Subject: Plush penguin companion robot for next season

Hello,

We supply electronic soft toys to a large toy company, which reopens our price every year. It now wants a plush companion robot: a round emperor penguin chick with a small gold crown, for children from three up. We expect to sell 30,000 a year. Factory cost should stay under 28 euros without batteries, and we would rather pay once at the start than on every toy.

When a child calls, the penguin should find where the voice comes from and turn its head that way, at least 70 degrees to either side and within a second. Then it should turn on the spot and roll to the caller at 0.15 m/s or more, beating its flippers as it goes. It should also sing, answer hand signs made near its head, and show glowing red cheeks when it is happy. It must stop driving when it is picked up.

To fit the shelf it may be 300 mm high, 210 mm deep, and 320 mm wide with the flippers raised. It may weigh 1 kg with batteries. It runs at 6 V on ordinary cells that a parent can buy and change. It will be used indoors on smooth floors.

Children will carry it by the head and pull at whatever sticks out. Please design for 90 N upward on the crown, 90 N outward on the beak, 90 N down on a toe, and a twist of 1 N m on the head. Pushing it along by hand, or bending a flipper, must not break the drive. It has to pass EN 71 and EN IEC 62115.

Please send us a layout and your reasons for it.

Kind regards

**Design reasoning**

**Getting to the caller**

The penguin has to turn on the spot, so one motor that drives straight ahead and swerves in reverse won't do, though it would be the cheapest drive. I use two driven wheels with a motor each, and a ball behind. The wheels stand 24 mm ahead of the middle and the ball 55 mm behind it, so with the weight near the middle the wheels carry about two thirds of it.

Wheels of 40 mm need 72 rpm for 0.15 m/s. A 130-size 6 V motor idles at 12,500 rpm and does about 10,000 under load. Three stages of 10 to 30 teeth and one of 10 to 44 give 118.8 to 1, so the wheel turns at 84 rpm and the toy does π × 40 × 84 / 60 = 176 mm/s. I rate each wheel at 0.05 N m, which is 2.5 N at the tread. With about two thirds of the power surviving four stages, that asks 0.05 / (118.8 × 0.66) = 0.6 mN m of the motor, which suits this size.

A child who pushes the toy would drive this train backwards. So the output gear runs loose on its axle, and a spring holds it against a toothed disc. The spring gives 10.8 N, the teeth lie at a mean radius of 5.25 mm, and their 40 degree flanks with friction of 0.2 multiply the force by 1.8. The clutch slips at 0.10 N m, twice the working torque.

Both gearboxes are the same, one turned half round, so one pair of moulds serves left and right. There are no encoders: turns are timed, and the penguin listens again if it has missed. Three microphones, two in front and one behind, find the caller; two alone can't tell front from back.

**Flippers without motors**

Two more motors for the flippers would cost money on every toy. Instead each wheel carries an eccentric of 3 mm throw, which moves a push rod by 6 mm. On a lever arm of 19.5 mm that makes a beat of about 18 degrees, once per wheel turn. The rod lowers the flipper and a spring raises it. A hug presses the flipper down and only lifts the lever off its rod. A flipper that is pulled up is the worse case, so its paddle is a soft elastomer that folds; I estimate that it passes 0.2 N m, or 10 N at the rod, still to be tested. The price of this scheme is that the flippers beat only when the wheels turn.

**A head that turns and gets pulled**

A third motor of the same type turns the head through a belt (8 to 12), a single-start worm on 36 teeth, and a pair of 10 to 60: 324 to 1, or about 185 degrees a second. A plain spur train could be driven back by the head when the power is off. The worm's lead angle is 4.8 degrees, so it holds the head without current. The belt lets the motor lie in front of the neck shaft and the worm behind it. Friction of a 2 N head on its ring (0.2 × 2 × 27 = 11 N mm) and about 16 N mm to bring it up to speed in 0.1 s (0.2 kg × 50² mm² × 3.2 rad/s / 0.1 s) are well under the 54 N mm that I rate the drive at.

This drive has a clutch too, slipping at 0.14 N m. At 80 degrees a lug on the neck shaft meets a stop, and the child's 1 N m arrives there as 91 N on about 6 mm², or 15 MPa. It then reaches the torso through two lugs of the neck gearbox, at about 55 MPa. ABS would yield at that, so this gearbox is in glass-filled nylon.

The head has a 58 mm flange, trapped between a greased acetal ring and the torso's lip, whose hole is 47.8 mm. Lifting the toy by the head therefore loads the shells and not the gears. The beak is the hard case: 90 N along it makes 62 × 85 − 54 × 29 = 3,700 N mm at the ring, about 70 N across the flange.

Since the head turns only 80 degrees each way, eight thin leads can pass through the hollow neck shaft to a loop of slack, and I need no slip ring. A split grommet grips them in the head, and their small plugs drop through the 7 mm bore.

The sensor for hand signs would be blind behind fur. The crown stands clear of the cloth on top of the head, so the sensor looks up through a window there. The crown is soft TPU, with a flange under the head's shell.

**Cells, shells and cloth**

Four AA cells in series give 6 V. C cells would last longer, but at some 70 g each against 23 g they add about 190 g and take the toy over 1 kg. The AA cells lie side by side low in the base, behind a door with a captive screw, so that opening it takes a tool. A resettable fuse and transistors that block reversed cells protect the supply.

The ball sits in a sprung fork. On the floor the toy's weight pushes the fork up and closes a leaf switch; when the toy is lifted, the fork drops 4 mm and the wheels stop.

At 30,000 a year moulds pay for themselves, and the customer prefers to pay once. Shells, base and wheel gearboxes are moulded in ABS with walls of 1.4 to 2 mm and drafted faces; gear wheels are acetal, which runs well on steel pins. Axles are headed from steel wire and knurled, and cell contacts are stamped. Motors, belt, speaker, microphones, switches, eyes, pins and screws are bought. The plush is sewn from panels, and its hem is clamped under the base by a ring with seven screws.

**Putting it together**

Each wheel gearbox is stacked from above on its cover, then closed. Both go onto the base, followed by the main board. The back of the torso comes next, then the flipper levers and the neck drive with the finished head. The front of the torso closes everything; its leads have enough slack to be plugged in with the chest 80 mm open. The front microphones' leads pass over the wheels, so each is tied to a screw boss clear of the tyre. The fur is wrapped on and its last side seam sewn by hand. Feet, cells and door follow. A parent needs to reach only the cells; a repair inside the body means opening that seam.

**Against the brief**

- Size: met. It is 270 mm high (300 allowed), 188 mm deep (210), and about 286 mm wide with the flippers raised (320).
- Mass: about 0.9 kg with cells by estimate; to be weighed.
- Supply: met, 6 V from four AA cells.
- Rolling speed: met by calculation with 6 V at the motors, 0.176 m/s, and it turns on the spot. Once they get less than about 5.3 V, it falls below 0.15 m/s. That is 1.3 V a cell, before losses in fuse and drivers: alkaline cells under load get there early, and rechargeable ones start lower. A question to the customer: may it slow down like this? A faster gear pair would only delay it, and drain the cells sooner.
- Flippers: they beat by about 18 degrees while the wheels turn; whether the springs lift them against the cloth is to be tested.
- Head: the angle is met, with 80 degrees each way. By calculation 70 degrees from the middle take about 0.5 s, and from 70 degrees on one side to 70 on the other it needs 140 / 185 + 0.1 = 0.86 s. With a worm pulley of 20 mm that turn would take about 1.4 s, so the pulley has 12 mm. The motor works harder for it, and only 0.1 s is left for finding the voice: to be timed. At 5.3 V the turn takes 140 / 158 + 0.1 = 0.99 s, which leaves no time to listen, so a faster ratio has to be worked out before release.
- Finding the caller, hand signs, song and cheeks: provided for; to be tested.
- Stop when lifted: provided by the fork; to be tested.
- 90 N on the beak: missed on my estimate. Lip, ring and neck may stand only about 80 N as a lasting load, so the first mouldings must be pull-tested. Before that, all three must be strengthened, by an amount to be worked out for 90 N; this adds some weight.
- 90 N on the crown: the flange sees only 0.24 MPa in shear, but all 90 N on one of the crown's small balls would put 90 / (3.6 × 1.6) = 16 MPa on its neck; to be tested. A torn-off ball could choke a child, so that neck is 3.6 mm wide under a ball of 4.4 mm; at 1.8 mm it would see 31 MPa. The pull also lifts the head against the torso's lip, so the stronger lip must be sized for this load too.
- 90 N on a toe: the sole runs 1.5 mm off the floor, so the toe soon rests on it; to be tested.
- 1 N m on the head: stop (15 MPa, where acetal yields at about 60) and gearbox lugs (55 MPa, where moist glass-filled nylon breaks at about 100) hold on paper; the keyed joint in the head is to be tested.
- Pushing and bent flippers: clutches and soft paddles are there for this; to be tested. The slip torques hold only while the clutches stay greased.
- EN 71 and EN IEC 62115: to be tested.
- Cost: not costed; parts, sewing and assembly must be priced against the 28 euros before release. Motorless flippers, one type of motor, like gearboxes and timed turns serve it.

Carpet wasn't asked for, and this layout is poor on it: the soles would drag and the 10 mm ball would sink in.

**A neck too weak and too slow**

The model that follows doesn't have the stronger lip, ring and neck yet, nor the faster ratio for the head. These and the open cost hold up its release.

design.py (build123d, millimetres) builds the pieces and their assembly, and ends with product, the parts list, where each made piece names the folder of its shop programs. Its other words: bodies: what moves as one, the first standing still; joins: how the copies of a body hold; joints: a tree, each at 0 in the pose drawn; flexible: thin and springy; stops: copies that meet at the end of a range; couples: gears, screws, belts and cables; followers: pushed along until they touch; rolls: how it runs on the floor; springs: their two ends; cables: drawn only; order: each copy with the way it comes from, and how far; show: about six seconds of the product at work; along: threaded on before the wire is fixed; slings: cloth or cord fast to two bodies; in_place: wound, tied or threaded where it sits; yearly: how many are made in a year; spec: the ratings, loads, sizes and flows of such a product; drives: what moves each axis. Part 1 of 4:

FILE: design.py
import functools
import math

from build123d import *


# ---- Moulding
WALL = 2
THIN_WALL = 1.6
DRAFT = 1  # degrees, on walls
RIB_DRAFT = 0.6  # degrees, on ribs, bosses and core pins
SHUT_OFF = 4  # degrees, on edges at which cavity and core shut on each other
COVE, THIN_COVE, RIB_COVE = 0.9, 0.8, 0.5  # fillets in the corners between walls, between thin walls, and at the roots of ribs and bosses
PLAY = 0.2  # running play between mouldings
GEAR_PLAY = 0.08  # in the bores and bearings that set a mesh
GRIP = 0.03  # interference of a smooth press fit
KNURL_STRAIN = 0.01  # how much smaller a hub is moulded than its knurled seat
LEAD_IN = 0.4
GATE_WELL_D, GATE_WELL_DEPTH = 1.6, 0.6  # the dimple in which a pin gate's stub stays under the face
PIN_PLAY = 0.04  # round a pin that is shut in at both ends
SOFT_STRETCH, TYRE_STRETCH = 0.06, 0.02  # how much smaller boots and tyres are moulded than their seats

# ---- Screws
SCREW_D, PILOT_D, CLEAR_D, BOSS_D, SINK_D = 2.6, 2.05, 2.9, 5.4, 5.6
SMALL_SCREW_D, SMALL_SCREW_L, SMALL_PILOT_D, SMALL_CLEAR_D, SMALL_BOSS_D = 2.2, 6.5, 1.7, 2.4, 4.4
WASHER_HEAD_D, WASHER_HEAD_T = 8, 0.6
PILOT_DEPTH = 8
PIN_D = 2
BOARD_T = 1.2

# ---- Body fur: outside radius and height
PILE = 4
HEM_Z, HEM_R, HEM_CORNER = 8, 65, 10
BODY = [(79.5, 18), (79.8, 40), (78.5, 60), (76, 80), (72.5, 100), (68.8, 120), (66, 136), (64.4, 146), (62.8, 153), (60, 158.5), (55, 161.5)]
BODY_FUR_TOP = 146
ARMHOLE = [(-7, 86), (-18, 90.5), (-23, 100), (-24, 108), (-23.5, 116), (-21.5, 124), (-15.5, 132), (-4, 137), (9, 138), (19, 134), (22, 123), (18.5, 108), (11, 95.5), (3, 88.5)]  # y, z
GUSSET_T, GUSSET_FOLD, GUSSET_SLOT = 1, 0.07, (19, 5.4)  # its cloth, the depth of its fold as a share of its width, and the slot for the paddle
BIB_PILE, COLLAR_R = 3, 58.5
BIB_EDGE = [(-80, 101.5), (-70, 105.5), (-60, 110.5), (-48, 117), (-34, 125), (-18, 133.5), (0, 138.5), (20, 138), (50, 135), (80, 131)]  # y, z
TAIL_SIZE, TAIL_AT, TAIL_PILE = (23, 31, 16), (0, 70, 36), 3  # half sizes

# ---- Head fur: outside radius and height
HOOD_PILE, MASK_PILE = 2.5, 2
HEAD = [(18, 154.9), (30, 155.6), (42, 156.5), (51, 158.4), (57, 163.5), (61.3, 174), (62.8, 188), (62, 202), (59.3, 214), (53.8, 226), (44.8, 238), (33.5, 245.5), (17, 250)]
HOLLOWS = [(43, 218, 16, 6), (-43, 218, 16, 6), (0, 228, 18, 3)]  # eye sockets and brow: degrees from the front, height, spread, depth
NECK_R, CUFF_Z, TIE_Z = 23.5, 150.8, 153.1
MASK_SIDE = [(-70, 173), (-45, 174.3), (-28, 175), (-15, 176), (-8.5, 180), (-5, 188), (-3.3, 201), (-4, 217), (-7.5, 230), (-14, 238), (-26, 241.3), (-45, 241.5)]  # y, z
MASK_NOTCH = [(0, 199.2), (9, 201), (14.2, 205), (15.6, 210), (15.7, 216), (17.3, 223.5), (20, 230.5), (24.5, 236.3), (30.5, 239.9), (38, 241.9)]  # x, z
EYE_R, EYE_Z, EYE_TURN, EYE_RISE = 52.6, 216, 42.5, 20  # the seat on the hood; degrees from the front, degrees upward
IRIS_D, IRIS_T, PUPIL_D, PUPIL_H = 18, 2, 13.6, 3.4
PUPIL_OFF, PUPIL_TURN = 1.6, 70  # from the middle of the iris; degrees from straight down toward the beak
EYE_STEM_D, EYE_STEM_L, EYE_WASHER_D, EYE_WASHER_T, EYE_WINDOW_D = 4.5, 7, 11, 1.6, 15
BEAK_ROOT, BEAK_TILT, BEAK_GAP, BEAK_WALL = (0, -53.6, 207.6), 19, 0.3, 1.5
UPPER_BEAK, LOWER_BEAK = (16.4, 8.4, 30), (15.6, 10.2, 29)  # half width, height, length
BEAK_RIDGE, RIDGE_RISE = (8, 7.8), 1.3  # along the top of the upper half: half width and height, and its middle above the split
BEAK_SUNK, BEAK_SCREW_OFF = 2, 3.4

# ---- Crown
CROWN_Z, CROWN_R, CROWN_FLARE, CROWN_WALL = 249.4, 20.4, 7, 1.6
POINTS, PEARL_D, PEARL_Z, POINT_NECK, VALLEY_Z = 6, 4.4, 267.8, 3.6, 257.2
BAND_Z, BAND_BEAD, RIM_BEAD = 253.4, 0.5, 0.8
JEWELS = [(0, 4.8, 3.8), (-20, 2.9, 2.7), (20, 2.9, 2.7)]  # degrees from the front, width, height
LEDGE_Z, WINDOW_R, WINDOW_TOP, WINDOW_EYE_D, WINDOW_T = 254.6, 15, 259.6, 7, 1.2
STEM_R, STEM_Z, CROWN_KEY_R, CROWN_KEY_TOP, CROWN_SCREW_R = 19.6, 241.5, 21.1, 246.5, 17.4
HOLDER_R, STEM_FLANGE_T, HOLDER_SPIGOT, CROWN_HOOKS = 23.5, (3, 2.1), 4, (6, 14)  # the crown's flange is thicker at its root than at its rim; the hooks by their x
GESTURE_BOARD_R, HOLDER_COVE, WINDOW_FLAT = 14.9, 0.6, 0.8  # the flat on the window's rim takes its gate

# ---- Feet
FOOT_TURN, FOOT_Z, TOE_Z, FOOT_R, FOOT_WALL = 31, 1.5, 4.4, 75, 1.6
TOES = [(0, 0, (8.6, 21.5, 11.6)), (7.2, 11, (9.1, 20.2, 10.8)), (-7.2, -11, (9.1, 20.2, 10.8))]  # offset, splay, half sizes
INSTEP = (15.6, 15, 12.8)
TOE_SCREW_R, HEEL_W, HEEL_Z, HEEL_END, HEEL_END_W = 59, 28, 2, 45, 16

# ---- Flippers
SHOULDER_X, SHOULDER_Z, FLIPPER_HANG, FLIPPER_TWIST = 55, 133, 40.5, 18
FLIPPER = [(8, 17), (20, 21.5), (35, 23.2), (55, 23), (75, 21), (88, 17.6), (96.5, 11.5), (100.5, 0)]  # length from the hinge, half width
FLIPPER_FLAT, FLIPPER_PILE = 0.52, 2.5
PADDLE_L, PADDLE_W, PADDLE_T, BARREL_D, SHOULDER_PIN_L = 75, 16, 3.5, 6.4, 30
FLIPPER_SWING = [-10, 20]
BLADE_L, BLADE_W = 40, 19  # the wide end of the paddle
STUB_L, SOCKET_SPAN, SOCKET_T = 21, (11, 24, 30), 6.4  # the paddle is moulded over the lever's stub: where its thick root begins, tapers and ends
LEVER_ARM, LEVER_W, LEVER_T, LEVER_DROP, LEVER_SPRING_X = 19.5, 12, 3.7, 1, 41

# ---- Torso and head shells
TORSO_EAVE, TORSO_ROOF, EAVE_R, LIP_SLOPE, TORSO_LIP_R = 143, 150.5, 4, 12, 66
TORSO_SCREWS = [(64, 32), (62, 76), (50, 141)]  # x, z
ROOF_RIBS, FLANGE_FINS = (4, 13, 22, 32, 42), (20, 32, 42, 50)  # x
SHOULDER_WINDOW = (112, 25, 24)  # height, half width, half height
HEAD_FLANGE_R, HEAD_FLANGE_Z, HEAD_FLANGE_T, FLANGE_SLOPE, HEAD_KEY_Z = 29, 145.2, 2, 5, (146, 152)
HEAD_SCREWS = [(48, 172), (47, 207)]  # x, z
SPIGOT = 1.5
CHEEK_X, CHEEK_Z, CHEEK_D, CHEEK_Y, CHEEK_BOARD_Y, CHEEK_SCREW_OFF = 38, 190, 14, -33, -25, 14
CHEEK_BOARD = (29, 13)
SPEAKER_D, SPEAKER_RIM, SPEAKER_Y, SPEAKER_Z, SPEAKER_SCREW_X = 36, 1.2, -59, 86, 21
MIC_D, MIC_H, BOOT_D, BOOT_L = 6, 2.7, 9, 5
FRONT_MIC, REAR_MIC = (46, -46, 58), (0, 60, 92)  # the floors of their sockets

# ---- Base
BASE_R, FLANGE_Z, FLANGE_R = 63.3, 14.2, 69.6
RING_R, RING_LUG_R, RING_LUGS = (64, 70), 59.5, (0, 62, -62, 110, -110, 160, -160)
CELL_D, CELL_L, CELL_PITCH, CELL_Z = 14.3, 50.3, 14.8, 15.9  # IEC LR6 (AA)
BAY_X, BAY_Y, BAY_ROOF, BAY_WALL = 29.8, (-7.6, 48.2), 23.4, 1.8
CONTACT_T, CONTACT_W, CONTACT_H, TAG_W, TAG_L, DIMPLE_D, DIMPLE_H, CONTACT_EYE = 0.5, 12.4, 13, 3.4, 8, 2.4, 0.6, 1.5
DOOR_T, DOOR_X, DOOR_TABS, DOOR_TAB_W, DOOR_SLIDE, DOOR_SCREW = 1.6, (-38.4, 32), (8, 33), 9, 3.2, (37.5, 20)
DOOR_EAR_W, DOOR_NUT_Z = 20, 13.2
CAPTIVE_L, CAPTIVE_NECK, KEEPER = 10, (2.2, 6.5), (2, 1)  # the door screw, its neck's diameter and length, and the O-ring that keeps it in the door
MAIN_BOARD, MAIN_BOARD_AT, MAIN_BOARD_HOLES = (88, 48), (0, 25.5, 38), (54, 38)
SWITCH_Y, SWITCH_Z, SWITCH_PITCH, SWITCH_TRAVEL, SWITCH_LEVER_L = -47, 15, 19, 3, 10
ROLLER_D, ROLLER_Y, FORK_W, FORK_L, FORK_TOP, FORK_TRAVEL = 10, 55.2, 14.4, 9, 15, 4
FORK_FOOT, FORK_GAP, BALL_SEAT_D, BALL_MOUTH_D = 3, 6.8, 10.12, 9.64  # the roller is a ball, which snaps in between the fork's cheeks
FORK_GATE_AT = (5.7, 3)  # in the foot of a cheek
FINGER_T, FINGER_L, FORK_POST_X, FORK_POST_D = 1.8, 5, -1.5, 5
CROSS_WALL_Y, CROSS_WALL_T = 17.9, 1.4  # under the gearboxes' feet, before and behind the axle

# ---- Floor switch, a leaf switch of two bronze leaves
LEAF_BLOCK, LEAF_EAR_X, LEAF_EAR_T, LEAF_PEG_D = (5, 6, 6.5), 5.5, 1.5, 2  # the block that holds them, its screw ear and its locating hole
LEAF_L, LEAF_W, LEAF_T, LEAF_ZS, LEAF_TAG_L = 18, 3, 0.15, (2.5, 4.5), 4
LEAF_CONTACT_Y, LEAF_CONTACT_H = 13, 1
LEAF_REACH, LEAF_LIFT = 16, 3.4  # where the fork's finger meets the lower leaf, and how far it lifts it: the contact closes after 1, and the rest bends both leaves

# ---- Gears
# Teeth, worm, pins, journals, the clutches' dogs, eccentrics, rod guides and thrust ring get a silicone grease that is safe on plastics. Belt, tyres and contact board stay dry.
MODULE, PRESSURE_ANGLE, BACKLASH, SHIFT = 0.5, 20, 0.08, 0.3
PINION_ADDENDUM, WHEEL_ADDENDUM, DEDENDUM = 0.9, 1.2, 1.4  # modules: long teeth keep the contact ratio over 1.2 with all play taken up
PINION_TEETH, WHEEL_TEETH, AXLE_GEAR_TEETH, WORM_WHEEL_TEETH, NECK_GEAR_TEETH = 10, 30, 44, 36, 60
DOG_COUNT, DOG_H, DOG_W = 8, 0.7, 2
GEAR_GATE_AT = (4, 0)  # in a double gear's web
MOTOR_D, MOTOR_FLATS, MOTOR_L, MOTOR_BOSS_D, MOTOR_BOSS_H, MOTOR_SHAFT_L, MOTOR_TAB_X = 20.1, 15.1, 25, 6.1, 1.6, 9, 6.6  # size 130

# ---- Wheel gearbox: its origin is on the axle in the robot's middle, z runs outboard and y up
AXLE_Y, WHEEL_D, TYRE_T, WHEEL_Z, RIM_LIP = -24, 40, 2.5, (39, 48), (1, 1.2)  # the lips beside the tyre: thick, high
AXLE_D, JOURNAL_D, WHEEL_SEAT_D, WHEEL_SEAT_Z, HUB_WALL = 5, 4, 3, 41.5, 1.7  # the axle steps down outboard: under the gear, in clutch disc and bearing, in the wheel
CAM_R, CAM_THROW, CAM_Z = 7, 3, 35
GEARBOX = [(-13.6, -14, 12.5), (13.6, -14, 12.5), (16.3, 60.5, 4), (-2.5, 60.5, 4), (-14.9, 21, 20)]  # corners and their radii
COVER_Z, SPLIT_Z, FLOOR_Z, CASE_Z = 13.2, 15, 32.7, 34.5
GEARBOX_SCREWS = [(10, 18.5), (-10, 18.5), (10.5, 54.5)]
GEAR_T, PINION_L, MOTOR_PINION_L, GEAR_Z, GEAR_PIN_L = 2.2, 4.3, 4.1, (22.2, 19.5, 16.8), 18  # the last pinion reaches past the axle gear, whose teeth run under its pin's boss
AXLE_COLLAR_Z, AXLE_GEAR_Z, AXLE_GEAR_T, DISC_T, DISC_D, DISC_HUB_L = (16.4, 17.4), 25.4, 3, 1.6, 14, 3.7
GEARBOX_FOOT, GEARBOX_FOOT_Y, GEARBOX_FOOT_T, GEARBOX_LIP = 20.5, 13, 3.2, 1.2
ROD_T, ROD_W, ROD_PAD_W, ROD_GUIDES, ROD_CRANK, ROD_OVERRUN = 3, 9, 9, (28.5, 52), (84, 108), 0.5

# ---- Neck gearbox
NECK_BOX_X, NECK_BOX_Y, NECK_BOX_Z, NECK_SPLIT, DECK_Z, NECK_WALL = 21.3, (-41.3, 36.8), 116.8, 130, 142, 1.8
NECK_SCREWS = [(-14, -44.4), (14, -44.4), (0, 39.9)]
NECK_LUG_X, NECK_LUG_Z, LEDGE_FOOT, DECK_EAR_W = 12, 111, 102.5, 8
NECK_D, NECK_BORE, NECK_HEX, NECK_TIP_D, NECK_TOP = 12, 7, 10.2, 10, 154.5
NECK_GEAR_Z, NECK_GEAR_T, NECK_FLANGE_D, NECK_FLANGE_T, NECK_SWING, LUG_ANGLE = 134.3, 3, 25, 2, 80, 40
WORM_PITCH_R, WORM_L, WORM_WHEEL_T, WORM_SHAFT_X, WORM_COLLAR = 3, 10, 3, (-9, 28.5), (4, 0.8)
NECK_SPIGOT_D, SPRING_RIM = 4, (0.9, 1)  # the rims that centre the clutch spring: thick, high
CLIP_T, CLIP_GROOVE, CLIP_SLOT, CLIP_BACK, CLIP_LUG, CLIP_GAP, CLIP_EYE_D = 1, 9.6, 1.1, 1.8, (3, 3.3), 2.4, 1.5  # circlip DIN 471 10 x 1
BELT_D, BELT_X, BELT_SPAN, SMALL_PULLEY_D, LARGE_PULLEY_D, PULLEY_W = 1.5, 24.4, 58, 8, 12, 3.6
ROTOR_Z, ROTOR_T, NECK_BOARD_Z, NECK_BOARD_SCREW, TRACK_R = 124.4, 1.6, 119.8, (15.5, 14.5), (9.7, 12.9)
WIPER_T, WIPER_FINGER, WIPER_BASE, WIPER_BEND, WIPER_RADIUS, WIPER_TIP = 0.15, 1.6, (-9.6, -4.6), 24, 0.4, 1.2
NECK_BOARD, NECK_LEAD_AT, NECK_BOSS_D = (19, -17, 20), (-7.5, 11.5), 14.6  # half width, front, back
THRUST_RING_R = 24.5

# ---- Wiring: the sockets on the main board, each with its place, pins and pitch (JST EH 2.5, JST PH 2, JST ZH 1.5, JST SH 1)
# Only like loads share a kind of plug, so that no lead fits a socket in which it would do or take harm.
WIRE_D, POWER_WIRE_D, HEAD_WIRE_D, LEAD_PITCH = 0.9, 1.2, 0.8, 2.8
GROMMET_D, GROMMET_BORE, GROMMET_L, GROMMET_SLIT, GROMMET_SQUEEZE, GROMMET_Z = 7.5, 3, 3, 1, 0.8, 158
SOCKETS = {"left motor": (-18, -19, 2, 2), "neck motor": (-9, -19, 2, 2), "battery": (0, -18.8, 2, 2.5), "speaker": (10, -19, 3, 2), "right motor": (18, -19, 2, 2),
           "left microphone": (39, -10, 2, 1.5), "right microphone": (-39, -10, 2, 1.5), "floor switch": (39.5, 5, 3, 1.5), "rear microphone": (18, 20, 2, 1.5),
           "neck contacts": (-17, 20, 4, 1.5), "gesture sensor": (-7, 20, 4, 1), "right cheek": (5, 20, 2, 1), "left cheek": (12, 20, 2, 1)}
GESTURE_LEAD_AT, CHEEK_LEAD_AT = (0, 9), (7.5, 0)  # the holes in which leads are soldered
LEAD_TIE_Y = 14  # on the back half's middle screw bosses, where the front microphones' leads are tied up clear of the wheels

# ---- Coil springs: wire, outside diameter, active coils, free length
AXLE_SPRING, NECK_SPRING, FLIPPER_SPRING = (0.7, 6.8, 3, 11.1), (1, 14.4, 2, 12), (0.4, 5.6, 7, 19)
FORK_SPRING, CELL_SPRING = (0.4, 7.4, 9, 14), (0.5, 5, 3, 6.8)

# ---- What follows from these
AXLE_Z = WHEEL_D / 2
BASE_TOP = HEM_Z + WALL
BAY_TOP = BAY_ROOF + WALL
CONTACT_TOP = CELL_Z + CONTACT_H / 2  # the contacts stop under the fillet of the bay's roof
CELL_XS = [(k - 1.5) * CELL_PITCH for k in range(4)]
FOOT_SCREW_R = (GEARBOX_FOOT - AXLE_Y) / math.cos(math.radians(FOOT_TURN))  # one post takes foot and gearbox
FOOT_SCREWS = (FOOT_SCREW_R, TOE_SCREW_R)
POST_X = FOOT_SCREW_R * math.sin(math.radians(FOOT_TURN))
POST_TOP = AXLE_Z + GEARBOX_FOOT_Y
STAGE = MODULE * (PINION_TEETH + WHEEL_TEETH) / 2
GEAR_AT = [Vector(0, MODULE * (PINION_TEETH + AXLE_GEAR_TEETH) / 2 + k * STAGE) for k in range(3)]  # from the axle toward the motor
MOTOR_AT = GEAR_AT[2] + (STAGE, 0)
ROD_X = CASE_Z + 0.7 + ROD_T / 2
ROD_FOOT_Z = AXLE_Z + CAM_THROW + CAM_R
ROD_TOP = SHOULDER_Z - LEVER_DROP - LEVER_T - 1
WIPER_SCREW = (sum(WIPER_BASE) / 2, -sum(TRACK_R) / 2)
WORM_WHEEL_Y = MODULE * (PINION_TEETH + NECK_GEAR_TEETH) / 2 - PLAY / 4  # set close, since the teeth push the neck shaft across its play
WORM_Y = WORM_WHEEL_Y + MODULE * WORM_WHEEL_TEETH / 2 + WORM_PITCH_R
NECK_MOTOR_X, NECK_MOTOR_Y = NECK_BOX_X - NECK_WALL, WORM_Y - BELT_SPAN
NECK_FLOOR = NECK_BOX_Z + NECK_WALL
NECK_FLANGE_Z = NECK_GEAR_Z + NECK_GEAR_T
DECK_TOP = DECK_Z + WALL
NECK_BOSS_Z = NECK_BOARD_Z + BOARD_T + 1
CLIP_Z = NECK_BOSS_Z + PLAY
ROTOR_HUB_Z = CLIP_Z + CLIP_T
GESTURE_BOARD_Z = LEDGE_Z - WINDOW_T - BOARD_T
FINGER_X = (FORK_W - FINGER_T) / 2
FINGER_TOP = BAY_TOP + LEAF_ZS[0] + LEAF_LIFT - LEAF_T / 2
LEAF_BEND = math.degrees(math.atan2(LEAF_LIFT, LEAF_REACH))
FLOOR_SWITCH_AT = (FINGER_X, ROLLER_Y - LEAF_REACH, BAY_TOP)
TYRE_Z = (WHEEL_Z[0] + RIM_LIP[0], WHEEL_Z[1] - RIM_LIP[0])
TYRE_BORE = (WHEEL_D - 2 * TYRE_T) * (1 - TYRE_STRETCH)
TYRE_D = TYRE_BORE + 2 * TYRE_T
CELL_SPRING_L = BAY_Y[1] - BAY_Y[0] - 2 * CONTACT_T - DIMPLE_H - CELL_L

FRONT = Plane.XZ  # x to the right, y up, z toward the viewer
SIDE = Plane.YZ  # x to the rear, y up, z to the robot's left
BEAK_PLANE = Plane(BEAK_ROOT, x_dir=(1, 0, 0), z_dir=(0, -math.cos(math.radians(BEAK_TILT)), math.sin(math.radians(BEAK_TILT))))
EYE_PLACES = [Rot(0, 0, side * EYE_TURN) * Pos(0, -EYE_R, EYE_Z) * Rot(90 - EYE_RISE, 0, 0) for side in (1, -1)]
SIDES = (1, -1)  # the robot's left, then its right
SHOULDERS = [Pos(side * SHOULDER_X, 0, SHOULDER_Z) for side in SIDES]
FLIPPERS = [shoulder * Rot(0, -side * FLIPPER_HANG, 0) * Rot(0, 0, -side * FLIPPER_TWIST) for side, shoulder in zip(SIDES, SHOULDERS)]
ON_FLOOR = (Align.CENTER, Align.CENTER, Align.MIN)


# ======== Features that many pieces share


def tan(degrees):
    return math.tan(math.radians(degrees))


def around(radius, degrees):
    """The place at that radius, so many degrees from the front toward the robot's left."""
    return radius * math.sin(math.radians(degrees)), -radius * math.cos(math.radians(degrees))


def on_knurl(d):
    """The bore of a hub that is pressed on a knurled seat."""
    return d * (1 - KNURL_STRAIN)


def both_sides(places):
    return [(side * x, *rest) for x, *rest in places for side in (1, -1)]


def blended(post, foot, cove=0, nose=0):
    """A post or pocket that stands on the plane foot, with a fillet round its root (cove) and round its tip (nose)."""
    levels = lambda shape: shape.faces().filter_by(Plane.XY).sort_by(Axis(foot.origin, foot.z_dir))
    if nose:
        post = post.fillet(nose, levels(post)[-1].edges())
    if cove:
        floor = Solid.extrude(Face.make_rect(4 * HEM_R, 4 * HEM_R, foot), -foot.z_dir)
        standing = post.fuse(floor).solid()
        post = standing.fillet(cove, levels(standing)[1].inner_wires().edges()).cut(floor).solid()
    return post


class Peg(BasePartObject):
    """A round boss or core pin along z: diameter d at its tip, wider by its draft toward the root."""

    def __init__(self, d, root, tip, draft=RIB_DRAFT, cove=0, nose=0, mode=Mode.ADD):
        high, foot = abs(tip - root), Plane((0, 0, root), x_dir=(1, 0, 0), z_dir=(0, 0, tip - root))
        post = Solid.make_cone(d / 2 + high * tan(draft), d / 2, high, foot) if draft else Solid.make_cylinder(d / 2, high, foot)
        super().__init__(blended(post, foot, cove, nose), mode=mode)


class Pad(BasePartObject):
    """A rib, block or pocket along z: xs by ys at its tip, wider by its draft toward the root."""

    def __init__(self, xs, ys, root, tip, draft=RIB_DRAFT, corner=0, cove=0, nose=0, mode=Mode.ADD):
        high = abs(tip - root)
        grow, foot = high * tan(draft), Plane((sum(xs) / 2, sum(ys) / 2, root), x_dir=(1, 0, 0), z_dir=(0, 0, tip - root))
        outline = Face.make_rect(abs(xs[1] - xs[0]) + 2 * grow, abs(ys[1] - ys[0]) + 2 * grow, foot)
        if corner:
            outline = outline.fillet_2d(corner + grow, outline.vertices())
        post = Solid.extrude_taper(outline, foot.z_dir * high, draft) if draft else Solid.extrude(outline, foot.z_dir * high)
        super().__init__(blended(post, foot, cove, nose), mode=mode)


class Bore(BasePartObject):
    """A straight pin hole along z, which needs no draft."""

    def __init__(self, d, start, end, mode=Mode.SUBTRACT):
        super().__init__(Solid.make_cylinder(d / 2, abs(end - start), Plane.XY.offset(min(start, end))), mode=mode)


class Pilot(BasePartObject):
    """A deep hole along z, tapered for its core pin: diameter d half way down."""

    def __init__(self, d, mouth, end, mode=Mode.SUBTRACT):
        deep = abs(end - mouth)
        super().__init__(Solid.make_cone((d + deep * tan(RIB_DRAFT)) / 2, (d - deep * tan(RIB_DRAFT)) / 2, deep, Plane((0, 0, mouth), x_dir=(1, 0, 0), z_dir=(0, 0, end - mouth))), mode=mode)


class Mouth(BasePartObject):
    """The lead-in of a hole of diameter d, which opens at z = face and runs toward end."""

    def __init__(self, d, face, end, size=LEAD_IN, mode=Mode.SUBTRACT):
        super().__init__(Solid.make_cone(d / 2 + size, d / 2 - 0.1, size + 0.1, Plane((0, 0, face), x_dir=(1, 0, 0), z_dir=(0, 0, end - face))), mode=mode)


class Ovoid(BasePartObject):
    """An ellipsoid of three half sizes, with its poles on y and its seam below."""

    def __init__(self, half_sizes, mode=Mode.ADD):
        a, b, c = half_sizes
        ball = Solid.make_sphere(1, Plane((0, 0, 0), x_dir=(0, 0, -1), z_dir=(0, 1, 0)))
        super().__init__(ball.transform_geometry(Matrix([[a, 0, 0, 0], [0, b, 0, 0], [0, 0, c, 0]])), mode=mode)


class Dogs(BasePartObject):
    """The ring of ramped teeth of a slip clutch, hanging from z = 0."""

    def __init__(self, inner, outer, mode=Mode.ADD):
        tip = DOG_W / 2 - DOG_H * tan(40)
        section = Face(Wire.make_polygon([(inner, -DOG_W / 2, 0), (inner, -tip, -DOG_H), (inner, tip, -DOG_H), (inner, DOG_W / 2, 0)]))
        dog = Solid.extrude(section, (outer - inner, 0, 0))
        super().__init__(Compound([dog.rotate(Axis.Z, 360 * k / DOG_COUNT) for k in range(DOG_COUNT)]), mode=mode)


class Teeth(BaseSketchObject):
    """The outline of an involute spur gear, with a tooth on +x."""

    def __init__(self, count, shift=0.0, addendum=1.0, mode=Mode.ADD):
        pitch = MODULE * count / 2
        base, root, tip = pitch * math.cos(math.radians(PRESSURE_ANGLE)), pitch + MODULE * (shift - DEDENDUM), pitch + MODULE * (shift + addendum)
        involute = lambda r: math.sqrt(max(r * r / base**2 - 1, 0)) - math.acos(min(base / r, 1))
        half = lambda r: (MODULE * (math.pi / 2 + 2 * shift * tan(PRESSURE_ANGLE)) - BACKLASH / 2) / (2 * pitch) + involute(pitch) - involute(r)
        at = lambda r, angle: Vector(r * math.cos(angle), r * math.sin(angle))
        start, step, edges = max(base, root), 2 * math.pi / count, []
        for middle in (k * step for k in range(count)):
            for side in (-1, 1):
                edges.append(Edge.make_three_point_arc(*(at(r, middle + side * half(r)) for r in (start, (start + tip) / 2, tip))))
                if root < base:
                    edges.append(Edge.make_line(at(root, middle + side * half(base)), at(base, middle + side * half(base))))
            edges.append(Edge.make_three_point_arc(*(at(tip, middle + side * half(tip)) for side in (-1, 0, 1))))
            edges.append(Edge.make_three_point_arc(at(root, middle + half(start)), at(root, middle + step / 2), at(root, middle + step - half(start))))
        outline = Face(Wire.combine(edges)[0])
        super().__init__(outline if outline.normal_at().Z > 0 else -outline, mode=mode)


def in_mesh(centre, teeth, turn, other_centre, other_teeth):
    """How far the other gear is turned, for its gaps to meet this one's teeth."""
    way = math.degrees(math.atan2(other_centre[1] - centre[1], other_centre[0] - centre[0]))
    return way + 180 - (0.5 - (way - turn) * teeth / 360) * 360 / other_teeth


@functools.cache
def smooth(table, start):
    """The smooth curve through a table of (radius, height), which sets out along start."""
    return Edge.make_spline([Vector(p) for p in table], [Vector(start).normalized(), (Vector(table[-1]) - Vector(table[-2])).normalized()], scale=False)


def flank(table, inset, top=None, start=(0, 1)):
    """Points of that curve, moved inward by inset, up to the height top."""
    curve = smooth(tuple(table), start)
    point = lambda u: curve @ u + (curve % u).rotate(Axis.Z, 90) * inset
    low, high = (0, 1) if top else (1, 1)
    while high - low > 1e-9:
        low, high = ((low + high) / 2, high) if point((low + high) / 2).Y < top else (low, (low + high) / 2)
    return [tuple(point(high * k / 24))[:2] for k in range(25)]


@functools.cache
def body_form(inset, top=None):
    """The body as a solid, inset under the outside of its fur."""
    side = flank(BODY, inset, top)
    corner = (BODY[0][0] - HEM_CORNER, HEM_Z + inset)
    with BuildPart() as form:
        with BuildSketch(Plane.XZ):
            with BuildLine():
                Line((0, corner[1]), corner)
                RadiusArc(corner, side[0], inset - HEM_CORNER)
                Spline(side)
                Polyline(side[-1], (0, side[-1][1]), (0, corner[1]))
            make_face()
        revolve(axis=Axis.Z)
    return form.part


@functools.cache
def torso_form(depth, half):
    """The torso as a solid, depth under the outside of its shell. For draft, the roof falls toward the front (half -1) or the back."""
    side = flank(BODY, PILE + depth, TORSO_ROOF + 2)
    corner = (BODY[0][0] - HEM_CORNER, HEM_Z + PILE + depth)
    lip = (corner[0] - HEM_CORNER, corner[1] - HEM_CORNER * tan(LIP_SLOPE))
    with BuildPart() as form:
        with BuildSketch(Plane.XZ):
            with BuildLine():
                Line(lip, corner)
                RadiusArc(corner, side[0], PILE + depth - HEM_CORNER)
                Spline(side)
                Polyline(side[-1], (0, side[-1][1]), (0, lip[1]), lip)
            make_face()
        revolve(axis=Axis.Z)
        split(bisect_by=Plane((0, 0, TORSO_ROOF - depth), z_dir=(0, half * tan(DRAFT), 1)), keep=Keep.BOTTOM)
        fillet(form.faces().filter_by(GeomType.PLANE).sort_by(Axis.Z)[-1].edges(), EAVE_R - depth)
    return form.part


def head_point(u, turn, inset):
    """The point of the head at u along its profile, so many degrees from the front, inset under the outside of the hood."""
    profile = smooth(tuple(HEAD), (1, 0.06))
    (r, z, _), (across, up, _) = profile @ u, profile % u
    place = Vector(*around(r, turn), z)
    sunk = sum(depth * math.exp(-(((place - Vector(*around(EYE_R + depth, middle), height)).length / spread) ** 2)) for middle, height, spread, depth in HOLLOWS)
    return place - Vector(*around(up, turn), -across) * (inset + sunk * min(max(-place.Y / 15, 0), 1) * min((1 - u) * 8, 1))


@functools.cache
def head_form(inset, bottom=CUFF_Z):
    """The head and its neck as a solid, inset under the outside of the hood."""
    rings = [Wire(Edge.make_spline([head_point(row / 28, 180 + 9 * k, inset) for k in range(40)], periodic=True, parameters=list(range(41)))) for row in range(29)]
    with BuildPart() as form:
        add(Solid.make_loft(rings))
        Peg(2 * (NECK_R + HOOD_PILE - inset), CHEEK_Z, bottom, draft=0)
    return form.part


@functools.cache
def flipper_form(inset):
    """A flipper as a solid that hangs from its hinge along -z, inset under the outside of its fur."""
    side = flank([(width, length) for length, width in FLIPPER[:-1]] + [(1, FLIPPER[-1][0]), (0, FLIPPER[-1][0])], inset, start=(1, 2))
    widest = max(width for _, width in FLIPPER)
    with BuildPart() as form:
        with BuildSketch(Plane.YZ):
            with BuildLine():
                root, tip = FLIPPER[0][0], FLIPPER[-1][0] - inset
                outline = [(side[0][0] - (side[0][1] - root) / 2, -root)] + [(width, -length) for width, length in side[1:-1]] + [(0, -tip)]
                Spline(outline)
                Polyline(outline[-1], (0, -root), outline[0])
            make_face()
        revolve(axis=Axis.Z)
    flat = (widest * FLIPPER_FLAT - inset) / (widest - inset)
    return form.part.solid().transform_geometry(Matrix([[flat, 0, 0, 0], [0, 1, 0, 0], [0, 0, 1, 0]]))


def half_of(side):
    """Which part a split at the middle keeps: side -1 is the front, 1 the back."""
    return dict(bisect_by=FRONT, keep=Keep.TOP if side < 0 else Keep.BOTTOM)


# ======== Plush


def armhole_outline():
    with BuildSketch() as outline:
        with BuildLine():
            Spline(ARMHOLE, periodic=True)
        make_face()
    return outline.sketch


def bib_outline():
    """The bib seen from the side."""
    with BuildSketch() as outline:
        with BuildLine():
            Spline(BIB_EDGE)
            Polyline(BIB_EDGE[-1], (BIB_EDGE[-1][0], EYE_Z), (BIB_EDGE[0][0], EYE_Z), BIB_EDGE[0])
        make_face()
    return outline.sketch


def mask_outline():
    """The face mask seen from the side."""
    with BuildSketch() as outline:
        with BuildLine():
            Spline(MASK_SIDE)
            Polyline(MASK_SIDE[-1], (MASK_SIDE[0][0], MASK_SIDE[-1][1]), MASK_SIDE[0])
        make_face()
    return outline.sketch


def brow_outline():
    """The notch between the mask's lobes, from under the beak to the brow."""
    with BuildSketch() as outline:
        with BuildLine():
            edge = [(-x, z) for x, z in MASK_NOTCH[:0:-1]] + MASK_NOTCH
            Spline(edge)
            Polyline(edge[-1], (edge[-1][0], CROWN_Z), (edge[0][0], CROWN_Z), edge[0])
        make_face()
    return outline.sketch


def beak_outline(more=0.0):
    """The root of the beak, seen along it."""
    with BuildSketch() as outline:
        with Locations((0, (UPPER_BEAK[1] - LOWER_BEAK[1]) / 2)):
            Ellipse(UPPER_BEAK[0] + more, (UPPER_BEAK[1] + LOWER_BEAK[1] + BEAK_GAP) / 2 + more)
    return outline.sketch


def body_fur(side):
    with BuildPart() as fur:
        add(body_form(0, BODY_FUR_TOP))
        add(body_form(PILE, BODY_FUR_TOP + 1), mode=Mode.SUBTRACT)
        split(**half_of(side))
        Bore(2 * HEM_R, 0, HEM_Z + PILE + 1)
        extrude(SIDE * armhole_outline(), 2 * HEM_R, both=True, mode=Mode.SUBTRACT)
    return fur.part


def make_belly_fur():
    return body_fur(-1)


def make_back_fur():
    return body_fur(1)


def bib(side):
    with BuildPart() as fur:
        add(body_form(-BIB_PILE))
        add(body_form(0), mode=Mode.SUBTRACT)
        Bore(2 * COLLAR_R, BODY_FUR_TOP, EYE_Z)
        extrude(SIDE * bib_outline(), 2 * HEM_R, both=True, mode=Mode.INTERSECT)
        split(**half_of(side))
    return fur.part


def make_bib():
    return bib(-1)


def make_collar():
    return bib(1)


def make_tail():
    with BuildPart() as tail:
        with Locations(TAIL_AT):
            Ovoid(TAIL_SIZE)
            Ovoid([size - TAIL_PILE for size in TAIL_SIZE], mode=Mode.SUBTRACT)
        Bore(2 * BODY[0][0], 0, SPEAKER_Z)
    return tail.part


def make_tail_filling():
    with BuildPart() as filling:
        with Locations(TAIL_AT):
            Ovoid([size - TAIL_PILE for size in TAIL_SIZE])
        Bore(2 * BODY[1][0], 0, SPEAKER_Z)
    return filling.part


def hood(side):
    with BuildPart() as fur:
        add(head_form(0))
        add(head_form(HOOD_PILE, CUFF_Z - 1), mode=Mode.SUBTRACT)
        split(**half_of(side))
        Bore(2 * STEM_R + PLAY, EYE_Z, PEARL_Z)
        if side < 0:
            extrude(BEAK_PLANE.offset(-WALL) * beak_outline(), UPPER_BEAK[2], dir=BEAK_PLANE.z_dir, mode=Mode.SUBTRACT)
            with Locations(EYE_PLACES):
                Cylinder(EYE_STEM_D / 2, 2 * EYE_STEM_L, mode=Mode.SUBTRACT)
            with Locations(FRONT), Locations(both_sides([(CHEEK_X, CHEEK_Z)])):  # the cheek lights shine through the mask alone
                Bore(CHEEK_D, 0, HEM_R)
    return fur.part


def make_hood_front():
    return hood(-1)


def make_hood_back():
    return hood(1)


def make_face_mask():
    with BuildPart() as mask:
        add(head_form(-MASK_PILE))
        add(head_form(0), mode=Mode.SUBTRACT)
        extrude(SIDE * mask_outline(), 2 * HEM_R, both=True, mode=Mode.INTERSECT)
        extrude(FRONT * brow_outline(), 2 * HEM_R, dir=FRONT.z_dir, mode=Mode.SUBTRACT)
        with Locations(EYE_PLACES):
            Cylinder(IRIS_D / 2, 2 * EYE_STEM_L, rotation=(0, 0, 90), mode=Mode.SUBTRACT)
    return mask.part


def make_flipper_panel():
    with BuildPart() as panel:
        add(flipper_form(0))
        add(flipper_form(FLIPPER_PILE), mode=Mode.SUBTRACT)
        split(bisect_by=SIDE)
    return panel.part


@functools.cache
def gusset_rings():
    """The left gusset's three seam lines, on its pile side and on its back: round the flipper's root, along the fold, and round the armhole."""
    (root, wide), armhole, flipper, count = FLIPPER[0], armhole_outline().edge(), Plane(FLIPPERS[0]), 36
    thick, rings = wide * FLIPPER_FLAT, ([], [], [])
    for k in range(count):
        y, z, _ = armhole @ (k / count)
        rim = Vector(math.sqrt(flank(BODY, GUSSET_T, z)[-1][0] ** 2 - y * y), y, z)
        way = flipper.to_local_coords(rim)
        turn = math.atan2(way.Y / wide, way.X / thick)
        seam = flipper.from_local_coords((thick * math.cos(turn), wide * math.sin(turn), -root))
        for ring, point in zip(rings, (seam, (seam + rim) / 2 - (GUSSET_FOLD * (rim - seam).length, 0, 0), rim)):
            ring.append(point)
    backs = ([], [], [], [])
    for k in range(count):
        seam, fold, rim = (ring[k] for ring in rings)
        along = [ring[(k + 1) % count] - ring[k - 1] for ring in rings]
        inner, outer = [(along[n] + along[n + 1]).cross(run).normalized() * GUSSET_T for n, run in enumerate((fold - seam, rim - fold))]
        for back, point in zip(backs, (seam + flipper.z_dir * GUSSET_T, seam + inner, fold + (inner + outer).normalized() * GUSSET_T, rim + (GUSSET_T**2 / outer.X, 0, 0))):
            back.append(point)
    return rings, backs


def through_rings(rings):
    """The solid that runs straight from each closed line to the next; the first and the last are flat."""
    lines = [Edge.make_spline(ring, periodic=True, parameters=list(range(len(ring) + 1))) for ring in rings]
    return Solid(Shell([Face(Wire(lines[0])), *[Face.make_surface_from_curves(a, b) for a, b in zip(lines, lines[1:])], Face(Wire(lines[-1]))])).fix()


def gusset_slot():
    """Seen from the side."""
    with BuildSketch() as outline:
        with Locations((0, (FLIPPERS[0] * Pos(0, 0, GUSSET_T / 2 - FLIPPER[0][0])).position.Z)):
            SlotOverall(*GUSSET_SLOT)
    return outline.sketch


def gusset(side):
    """A pocket of thin plush, sewn into the armhole and over the flipper's root: it shuts the body and the filling in, and folds as the flipper beats."""
    rings, backs = gusset_rings()
    with BuildPart() as pocket:
        add(through_rings([*rings, *backs[::-1]]))
        extrude(SIDE * gusset_slot(), 2 * HEM_R, both=True, mode=Mode.SUBTRACT)
        if side < 0:
            mirror(about=SIDE, mode=Mode.REPLACE)
    return pocket.part


def make_left_gusset():
    return gusset(1)


def make_right_gusset():
    return gusset(-1)


def flipper_filling(side):
    """Polyester fibre, stuffed round the paddle."""
    with BuildPart() as filling:
        add(flipper_form(FLIPPER_PILE))
        with Locations(Rot(0, 0, side * FLIPPER_TWIST)):
            for thick, wide, start, end in ((SOCKET_T, PADDLE_W, 0, SOCKET_SPAN[2]), (PADDLE_T, PADDLE_W, 0, PADDLE_L), (PADDLE_T, BLADE_W, PADDLE_L - BLADE_L, PADDLE_L)):
                Pad((-thick / 2, thick / 2), (-wide / 2, wide / 2), -start, -end, draft=0, mode=Mode.SUBTRACT)
    return filling.part


# ======== Crown, beak and feet


def crown_r(z):
    """The outside of the crown, which flares above its band."""
    return CROWN_R + max(z - BAND_Z, 0) * tan(CROWN_FLARE)


def point_outline():
    """One point of the crown, from valley to valley."""
    neck, top, foot = POINT_NECK / 2, PEARL_Z - PEARL_D / 2, (crown_r(VALLEY_Z) - CROWN_WALL) * math.sin(math.pi / POINTS) - 0.1
    with BuildSketch() as outline:
        with BuildLine():
            for side in (1, -1):
                Bezier((side * foot, VALLEY_Z), (side * (0.3 * foot + 0.7 * neck), VALLEY_Z + 0.1), (side * neck, top))
            Polyline((neck, top), (neck, PEARL_Z), (-neck, PEARL_Z), (-neck, top))
            Line((foot, VALLEY_Z), (-foot, VALLEY_Z))
        make_face()
    return outline.sketch


def make_crown():
    bore, ledge_top = STEM_R - 1.5, LEDGE_Z + CROWN_WALL
    with BuildPart() as points:
        Peg(4 * CROWN_R, STEM_Z, VALLEY_Z, draft=0)
        for k in range(POINTS):
            facing = Plane(Rot(0, 0, k * 360 / POINTS) * FRONT.offset(WINDOW_R).location)
            extrude(facing * point_outline(), CROWN_R, dir=facing.z_dir)
    with BuildPart() as crown:
        with BuildSketch(Plane.XZ):
            # the flange at its foot lies under the head's shell, and takes a child's pull
            Polygon((bore + 0.2, STEM_Z + HOLDER_COVE), (bore + 0.2 + HOLDER_COVE, STEM_Z), (HOLDER_R, STEM_Z), (HOLDER_R, STEM_Z + STEM_FLANGE_T[1]), (STEM_R, STEM_Z + STEM_FLANGE_T[0]), (STEM_R, CROWN_Z), (CROWN_R, CROWN_Z), (CROWN_R, BAND_Z), (crown_r(PEARL_Z), PEARL_Z), (crown_r(PEARL_Z) - CROWN_WALL, PEARL_Z),
                    (crown_r(ledge_top) - CROWN_WALL, ledge_top), (WINDOW_R + PLAY, ledge_top), (WINDOW_R + PLAY, LEDGE_Z), (bore, LEDGE_Z), align=None)
            with Locations((CROWN_R - 0.1, CROWN_Z + RIM_BEAD)):
                Circle(RIM_BEAD)
            with Locations((CROWN_R - 0.1, BAND_Z)):
                Circle(BAND_BEAD)
        revolve(axis=Axis.Z)
        add(points.part, mode=Mode.INTERSECT)
        with Locations((0, 0, PEARL_Z)), PolarLocations(crown_r(PEARL_Z) - CROWN_WALL / 2, POINTS, start_angle=-90):
            Sphere(PEARL_D / 2, rotation=(0, 0, 90))
        for turn, wide, high in JEWELS:
            with Locations(Rot(0, 0, turn) * Pos(0, 0.3 - CROWN_R, BAND_Z) * Rot(90, 0, 0)):
                add(Solid.make_sphere(1, angle1=0).transform_geometry(Matrix([[wide / 2, 0, 0, 0], [0, high / 2, 0, 0], [0, 0, high / 2.4, 0]])))
        with Locations(both_sides([(CROWN_SCREW_R, 0)])):  # bosses for the holder's screws
            Peg(SMALL_BOSS_D - 0.6, LEDGE_Z, STEM_Z, DRAFT)
            Pilot(SMALL_PILOT_D, STEM_Z, STEM_Z + PILOT_DEPTH)
        for side in (1, -1):  # keys against turning
            Pad((side * (STEM_R - 1), side * CROWN_KEY_R), (-1, 1), STEM_Z + 1, CROWN_KEY_TOP, draft=0)
    return crown.part

def make_sensor_window():
    under, shoulder, eye = LEDGE_Z - WINDOW_T, LEDGE_Z + CROWN_WALL, WINDOW_EYE_D / 2
    rim, skirt = STEM_R - 1.5 - PLAY, GESTURE_BOARD_R + 0.1
    with BuildPart() as window:
        with BuildSketch(Plane.XZ):
            with BuildLine():
                TangentArc((eye, WINDOW_TOP), (WINDOW_R, shoulder), tangent=(1, -0.1))
                Polyline((WINDOW_R, shoulder), (WINDOW_R, LEDGE_Z), (rim, LEDGE_Z), (rim, under), (skirt + WINDOW_T, under), (skirt + WINDOW_T, GESTURE_BOARD_Z), (skirt, GESTURE_BOARD_Z), (skirt, under),
                         (WINDOW_R - WINDOW_T, under), (WINDOW_R - WINDOW_T, shoulder - 0.7))
                TangentArc((eye, WINDOW_TOP - WINDOW_T), (WINDOW_R - WINDOW_T, shoulder - 0.7), tangent=(1, -0.1))
                Line((eye, WINDOW_TOP - WINDOW_T), (eye, WINDOW_TOP))
            make_face()
        revolve(axis=Axis.Z)
        for side in (1, -1):  # notches for the crown's bosses
            for start, top in ((WINDOW_R - 0.1, LEDGE_Z), (WINDOW_R - WINDOW_T, under)):
                Pad((side * start, side * STEM_R), (-SMALL_BOSS_D / 2 - 0.1, SMALL_BOSS_D / 2 + 0.1), GESTURE_BOARD_Z, top, draft=0, mode=Mode.SUBTRACT)
        split(bisect_by=FRONT.offset(WINDOW_FLAT - rim))  # a flat keeps the gate's stub off the crown
    return window.part


def make_sensor_holder():
    with BuildPart() as holder:
        Peg(2 * HOLDER_R, STEM_Z - WALL, STEM_Z, draft=0)
        chamfer(holder.edges().group_by(Axis.Z)[0], LEAD_IN)
        with BuildSketch(Plane.XY.offset(STEM_Z)):  # the spigot backs the crown's soft stem, so that its flange can't fold in
            Circle(STEM_R - 1.4)
            Circle(STEM_R - 3, mode=Mode.SUBTRACT)
            Rectangle(2 * HOLDER_R, SMALL_BOSS_D + 1, mode=Mode.SUBTRACT)
        extrude(amount=HOLDER_SPIGOT, taper=3)
        Peg(2 * GESTURE_BOARD_R - 0.4, STEM_Z, GESTURE_BOARD_Z)
        roots = holder.edges().filter_by(GeomType.CIRCLE).filter_by_position(Axis.Z, STEM_Z - 0.01, STEM_Z + 0.01)
        fillet(roots.filter_by(lambda edge: edge.radius < STEM_R), HOLDER_COVE)
        Peg(2 * GESTURE_BOARD_R - 3, STEM_Z - WALL, GESTURE_BOARD_Z, mode=Mode.SUBTRACT)
        with Locations(both_sides([(CROWN_SCREW_R, 0)])):
            Bore(SMALL_CLEAR_D, STEM_Z - WALL, STEM_Z)
        with Locations((0, 0.85 - GESTURE_BOARD_R)):  # clocks the board
            Peg(1.2, GESTURE_BOARD_Z, GESTURE_BOARD_Z + 1, draft=5)
    return holder.part


def beak_middle(side):
    """The middle of the ovoid from which half a beak is cut."""
    return Location((0, side * BEAK_GAP / 2, -BEAK_SUNK), (-90 * side, 0, 0))


def beak_half(sizes, side):
    """Half a beak along z, above (side 1) or below the split."""
    (wide, high, long), middle = sizes, beak_middle(side)
    with BuildPart() as room:  # hollow behind, round a screw boss that a web ties to the wall
        with Locations(middle):
            Ovoid((wide - BEAK_WALL, long - 2 * BEAK_WALL, high - BEAK_WALL))
        with Locations((0, side * BEAK_SCREW_OFF)):
            Peg(BOSS_D - 0.6, long, -1, mode=Mode.SUBTRACT)
        Pad((-1.2, 1.2), (side * BEAK_SCREW_OFF, side * high), long, -1, mode=Mode.SUBTRACT)
    with BuildPart() as beak:
        with Locations(middle):
            Ovoid((wide, long, high))
            if side > 0:
                with Locations((0, 0, RIDGE_RISE)):
                    Ovoid((BEAK_RIDGE[0], long + 0.2, BEAK_RIDGE[1]))
        add(room.part, mode=Mode.SUBTRACT)
        split(bisect_by=Plane.XY)
        split(bisect_by=Plane((0, side * (BEAK_GAP / 2 + 0.01), 0), z_dir=(0, side, -tan(RIB_DRAFT))))
        with Locations((0, side * BEAK_SCREW_OFF)):
            Pilot(PILOT_D, 0, 0.6 * long)
    return beak.part


def make_upper_beak():
    return beak_half(UPPER_BEAK, 1)


def make_lower_beak():
    return beak_half(LOWER_BEAK, -1)


def toes(inset, level):
    """The three toes and the instep, which point to -y from the robot's axis: inset under their outside, and widest at that level."""
    with BuildPart() as form:
        with Locations((0, -FOOT_R, level)):
            for offset, splay, (wide, long, high) in [(0, 0, INSTEP), *TOES]:
                with Locations(Location((offset, 0, 0), (0, 0, splay))):
                    Ovoid((wide - inset, long - inset, high - inset + TOE_Z - level))
    return form.part


def make_foot():
    seat, hem = HEM_Z - WALL, RING_R[1] + PLAY
    with BuildPart() as room:  # cored from below
        add(toes(FOOT_WALL + 0.3, FOOT_Z - 0.5))
        add(body_form(-FOOT_WALL - 0.1, SPEAKER_Z), mode=Mode.SUBTRACT)
        Peg(2 * (hem + FOOT_WALL), SPEAKER_Z, 0, mode=Mode.SUBTRACT)
    with BuildPart() as foot:
        add(toes(0, TOE_Z))
        with BuildSketch(SIDE):  # the sole is a skid under the toes, and rises toward the heel
            Polygon((-2 * FOOT_R, FOOT_Z), (-FOOT_R - 11, FOOT_Z), (-hem, HEEL_Z), (0, HEEL_Z), (0, -SPEAKER_Z), (-2 * FOOT_R, -SPEAKER_Z), align=None)
        extrude(amount=FOOT_R, both=True, mode=Mode.SUBTRACT)
        add(body_form(-0.1, SPEAKER_Z), mode=Mode.SUBTRACT)  # the hollow in which the fur lies
        Bore(2 * hem, seat, SPEAKER_Z)
        add(room.part, mode=Mode.SUBTRACT)
        with BuildSketch(Plane.XY.offset(HEEL_Z)) as heel:  # heel, with two screw cups and a rib at its end that bear on the base
            edge = [(HEEL_W / 2, -RING_R[1]), (HEEL_W / 2, -TOE_SCREW_R), (HEEL_END_W / 2, -HEEL_END)]
            Polygon(*edge, *[(-x, y) for x, y in edge[::-1]], align=None)
            fillet(heel.vertices(), 2)
        extrude(amount=seat - HEEL_Z)
        Pad((-HEEL_END_W / 4, HEEL_END_W / 4), (-HEEL_END - 0.4, -FOOT_SCREW_R), seat, HEM_Z, draft=0)
        with Locations([(0, -r) for r in FOOT_SCREWS]):
            Peg(SINK_D + 2 * FOOT_WALL, seat, HEM_Z)
            Peg(SINK_D, FOOT_Z, HEM_Z - THIN_WALL, mode=Mode.SUBTRACT)
            Bore(CLEAR_D, FOOT_Z, HEM_Z)
    return foot.part


# ======== Shells under the fur


def shell_bosses(places, side):
    """Screw bosses along y: the front ones take the thread and enter the back ones, which take the head."""
    with BuildPart() as bosses:
        with Locations(FRONT), Locations(both_sides(places)):
            if side < 0:
                Peg(BOSS_D + 0.4, PILOT_DEPTH, -SPIGOT)
                Peg(SINK_D + 3, HEM_R, PILOT_DEPTH)
            else:
                Peg(SINK_D + 3, -HEM_R, 0)
    return bosses.part


def shell_boss_holes(places, side):
    with BuildPart() as holes:
        with Locations(FRONT), Locations(both_sides(places)):
            if side < 0:
                Pilot(PILOT_D, -SPIGOT, PILOT_DEPTH, mode=Mode.ADD)
                Peg(SINK_D, HEM_R, PILOT_DEPTH + THIN_WALL)  # cored from outside
            else:
                Bore(BOSS_D + 0.4 + PLAY, 0, -SPIGOT, mode=Mode.ADD)
                Mouth(BOSS_D + 0.4 + PLAY, 0, -SPIGOT, 0.6, mode=Mode.ADD)
                Bore(CLEAR_D, 0, -SPIGOT - WALL, mode=Mode.ADD)
                Peg(SINK_D, -HEM_R, -SPIGOT - WALL)
    return holes.part


def speaker_seat():
    """The ring behind the chest's grille, on which the speaker's rim lies."""
    with BuildPart() as seat:
        with Locations(FRONT), Locations((0, SPEAKER_Z)):
            Peg(SPEAKER_D + 3.2, BODY[0][0], -SPEAKER_Y - SPEAKER_RIM)
            Bore(SPEAKER_D + 0.3, 0, -SPEAKER_Y)
            Peg(SPEAKER_D - 3.6, -SPEAKER_Y, BODY[0][0], mode=Mode.SUBTRACT)
        add(torso_form(WALL / 2, -1), mode=Mode.INTERSECT)
    return seat.part


def torso_opening():
    """The opening for the base. At the seam its edge leaves the circle on a tangent, so that the mould's halves shut at an angle."""
    tangent = around(TORSO_LIP_R, 90 - SHUT_OFF)
    with BuildSketch() as outline:
        Circle(TORSO_LIP_R)
        with PolarLocations(0, 2):
            Polygon((0, 0), tangent, (TORSO_LIP_R**2 / tangent[0], 0), (tangent[0], -tangent[1]), align=None)
    return outline.sketch


def torso_half(side):
    out, far = -side, -side * BODY[0][0]  # along z of FRONT, toward this half's wall
    mics = both_sides([FRONT_MIC]) if side < 0 else [REAR_MIC]
    with BuildPart() as inside:
        add(shell_bosses(TORSO_SCREWS, side))
        with Locations(FRONT):
            for x in (0, *FLANGE_FINS, *[-x for x in FLANGE_FINS]):  # fins over the base's flange; the middle one keys it
                Pad((x - 0.7, x + 0.7), (FLANGE_Z + WALL + 0.2 if x else FLANGE_Z - 1, FLANGE_Z + 8), far, out * math.sqrt(TORSO_LIP_R**2 - x**2))
            for x, _ in both_sides([(x, 0) for x in ROOF_RIBS]):  # ribs under the roof, which holds the head down
                Pad((x - 0.7, x + 0.7), (DECK_TOP + 0.8, TORSO_ROOF), far, out * math.sqrt(max((HEAD_FLANGE_R + 1.5) ** 2 - x**2, 1)))
            with Locations(both_sides([(SHOULDER_X, SHOULDER_Z)])):  # flipper hinges
                Peg(BOSS_D, far, out * (PADDLE_W / 2 + PLAY))
            for x, y, z in mics:
                with Locations((x, z)):
                    Peg(BOOT_D + 2 * THIN_WALL, far, -y - out * BOOT_L)
            if side < 0:
                with Locations((0, SPEAKER_Z)):  # bosses for the speaker's screws
                    with Locations(both_sides([(SPEAKER_SCREW_X, 0)])):
                        Peg(BOSS_D, far, -SPEAKER_Y - SPEAKER_RIM)
                    Bore(SPEAKER_D + 0.3, 0, -SPEAKER_Y)
                for x in (NECK_LUG_X, -NECK_LUG_X):  # ledges under the neck gearbox
                    Pad((x - 0.7, x + 0.7), (LEDGE_FOOT, NECK_BOX_Z - 0.1), far, -NECK_BOX_Y[0] - 6)
            else:
                with Locations(both_sides([(NECK_LUG_X, NECK_LUG_Z)])):
                    Peg(BOSS_D + 0.4, far, -NECK_BOX_Y[1] - 0.05)
                    Pad((-0.7, 0.7), (LEDGE_FOOT - NECK_LUG_Z - 2, -WALL), far, -NECK_BOX_Y[1] - 0.5)  # gusset
        add(torso_form(WALL / 2, side), mode=Mode.INTERSECT)
    with BuildPart() as torso:
        add(torso_form(0, side))
        add(torso_form(WALL, side), mode=Mode.SUBTRACT)
        split(**half_of(side))
        extrude(torso_opening(), FLANGE_Z + WALL, mode=Mode.SUBTRACT)
        Bore(2 * (NECK_R + 2 * PLAY), TORSO_EAVE, CUFF_Z + WALL)
        with BuildSketch(SIDE):  # windows for the flippers
            with Locations((0, SHOULDER_WINDOW[0])):
                Ellipse(*SHOULDER_WINDOW[1:])
        extrude(amount=2 * HEM_R, both=True, mode=Mode.SUBTRACT)
        if side < 0:
            add(speaker_seat())
            fillet(torso.edges(Select.NEW), THIN_COVE - 0.1)
        add(inside.part)
        add(shell_boss_holes(TORSO_SCREWS, side), mode=Mode.SUBTRACT)
        with Locations(FRONT):
            with Locations(both_sides([(SHOULDER_X, SHOULDER_Z)])):
                Bore(PIN_D + 0.05, 0, out * (SHOULDER_PIN_L / 2 + 0.1))
                Mouth(PIN_D + 0.05, out * (PADDLE_W / 2 + PLAY), far, 0.8)
                Peg(2.6, far, out * (SHOULDER_PIN_L / 2 + THIN_WALL), mode=Mode.SUBTRACT)
            for x, y, z in mics:
                with Locations((x, z)):
                    Peg(BOOT_D - 0.1, -y - out * BOOT_L, -y, mode=Mode.SUBTRACT)
                    Bore(2, -y, -y + out * WALL)
                    Peg(BOOT_D - 0.4, far, -y + out * THIN_WALL, mode=Mode.SUBTRACT)
            if side < 0:
                with Locations((0, SPEAKER_Z)):
                    for ring in range(4):  # grille
                        with PolarLocations(4.6 * ring, max(6 * ring, 1)):
                            Bore(3, -SPEAKER_Y, far)
                    with Locations(both_sides([(SPEAKER_SCREW_X, 0)])):
                        Bore(PILOT_D, -SPEAKER_Y - WALL, -SPEAKER_Y + 6.5)
            else:
                with Locations(both_sides([(NECK_LUG_X, NECK_LUG_Z)])):
                    Bore(PILOT_D, -NECK_BOX_Y[1], -NECK_BOX_Y[1] - PILOT_DEPTH)
                    Peg(3, far, -NECK_BOX_Y[1] - PILOT_DEPTH - THIN_WALL, mode=Mode.SUBTRACT)
    return torso.part


def make_torso_front():
    return torso_half(-1)


def make_torso_back():
    return torso_half(1)


def thrust_z(r):
    """The face on which the head turns, a shallow cone."""
    return HEAD_FLANGE_Z + (r - THRUST_RING_R) * tan(FLANGE_SLOPE)


def beak_slab(more, back, front):
    """The beak's outline, grown by more and carried along y, between two planes square to the beak."""
    with BuildPart() as slab:
        extrude(FRONT * Pos(0, BEAK_ROOT[2]) * beak_outline(more), HEM_R + WALL, dir=FRONT.z_dir)
        split(bisect_by=BEAK_PLANE.offset(back))
        split(bisect_by=BEAK_PLANE.offset(front), keep=Keep.BOTTOM)
    return slab.part


def key_outline(across):
    """The hexagon that keys head and contact rotor to the neck shaft. One corner is cut off, so that each fits one way only."""
    with BuildSketch() as outline:
        RegularPolygon(across / 2, 6, major_radius=False)
        split(bisect_by=SIDE.offset(across / 2), keep=Keep.BOTTOM)
    return outline.sketch
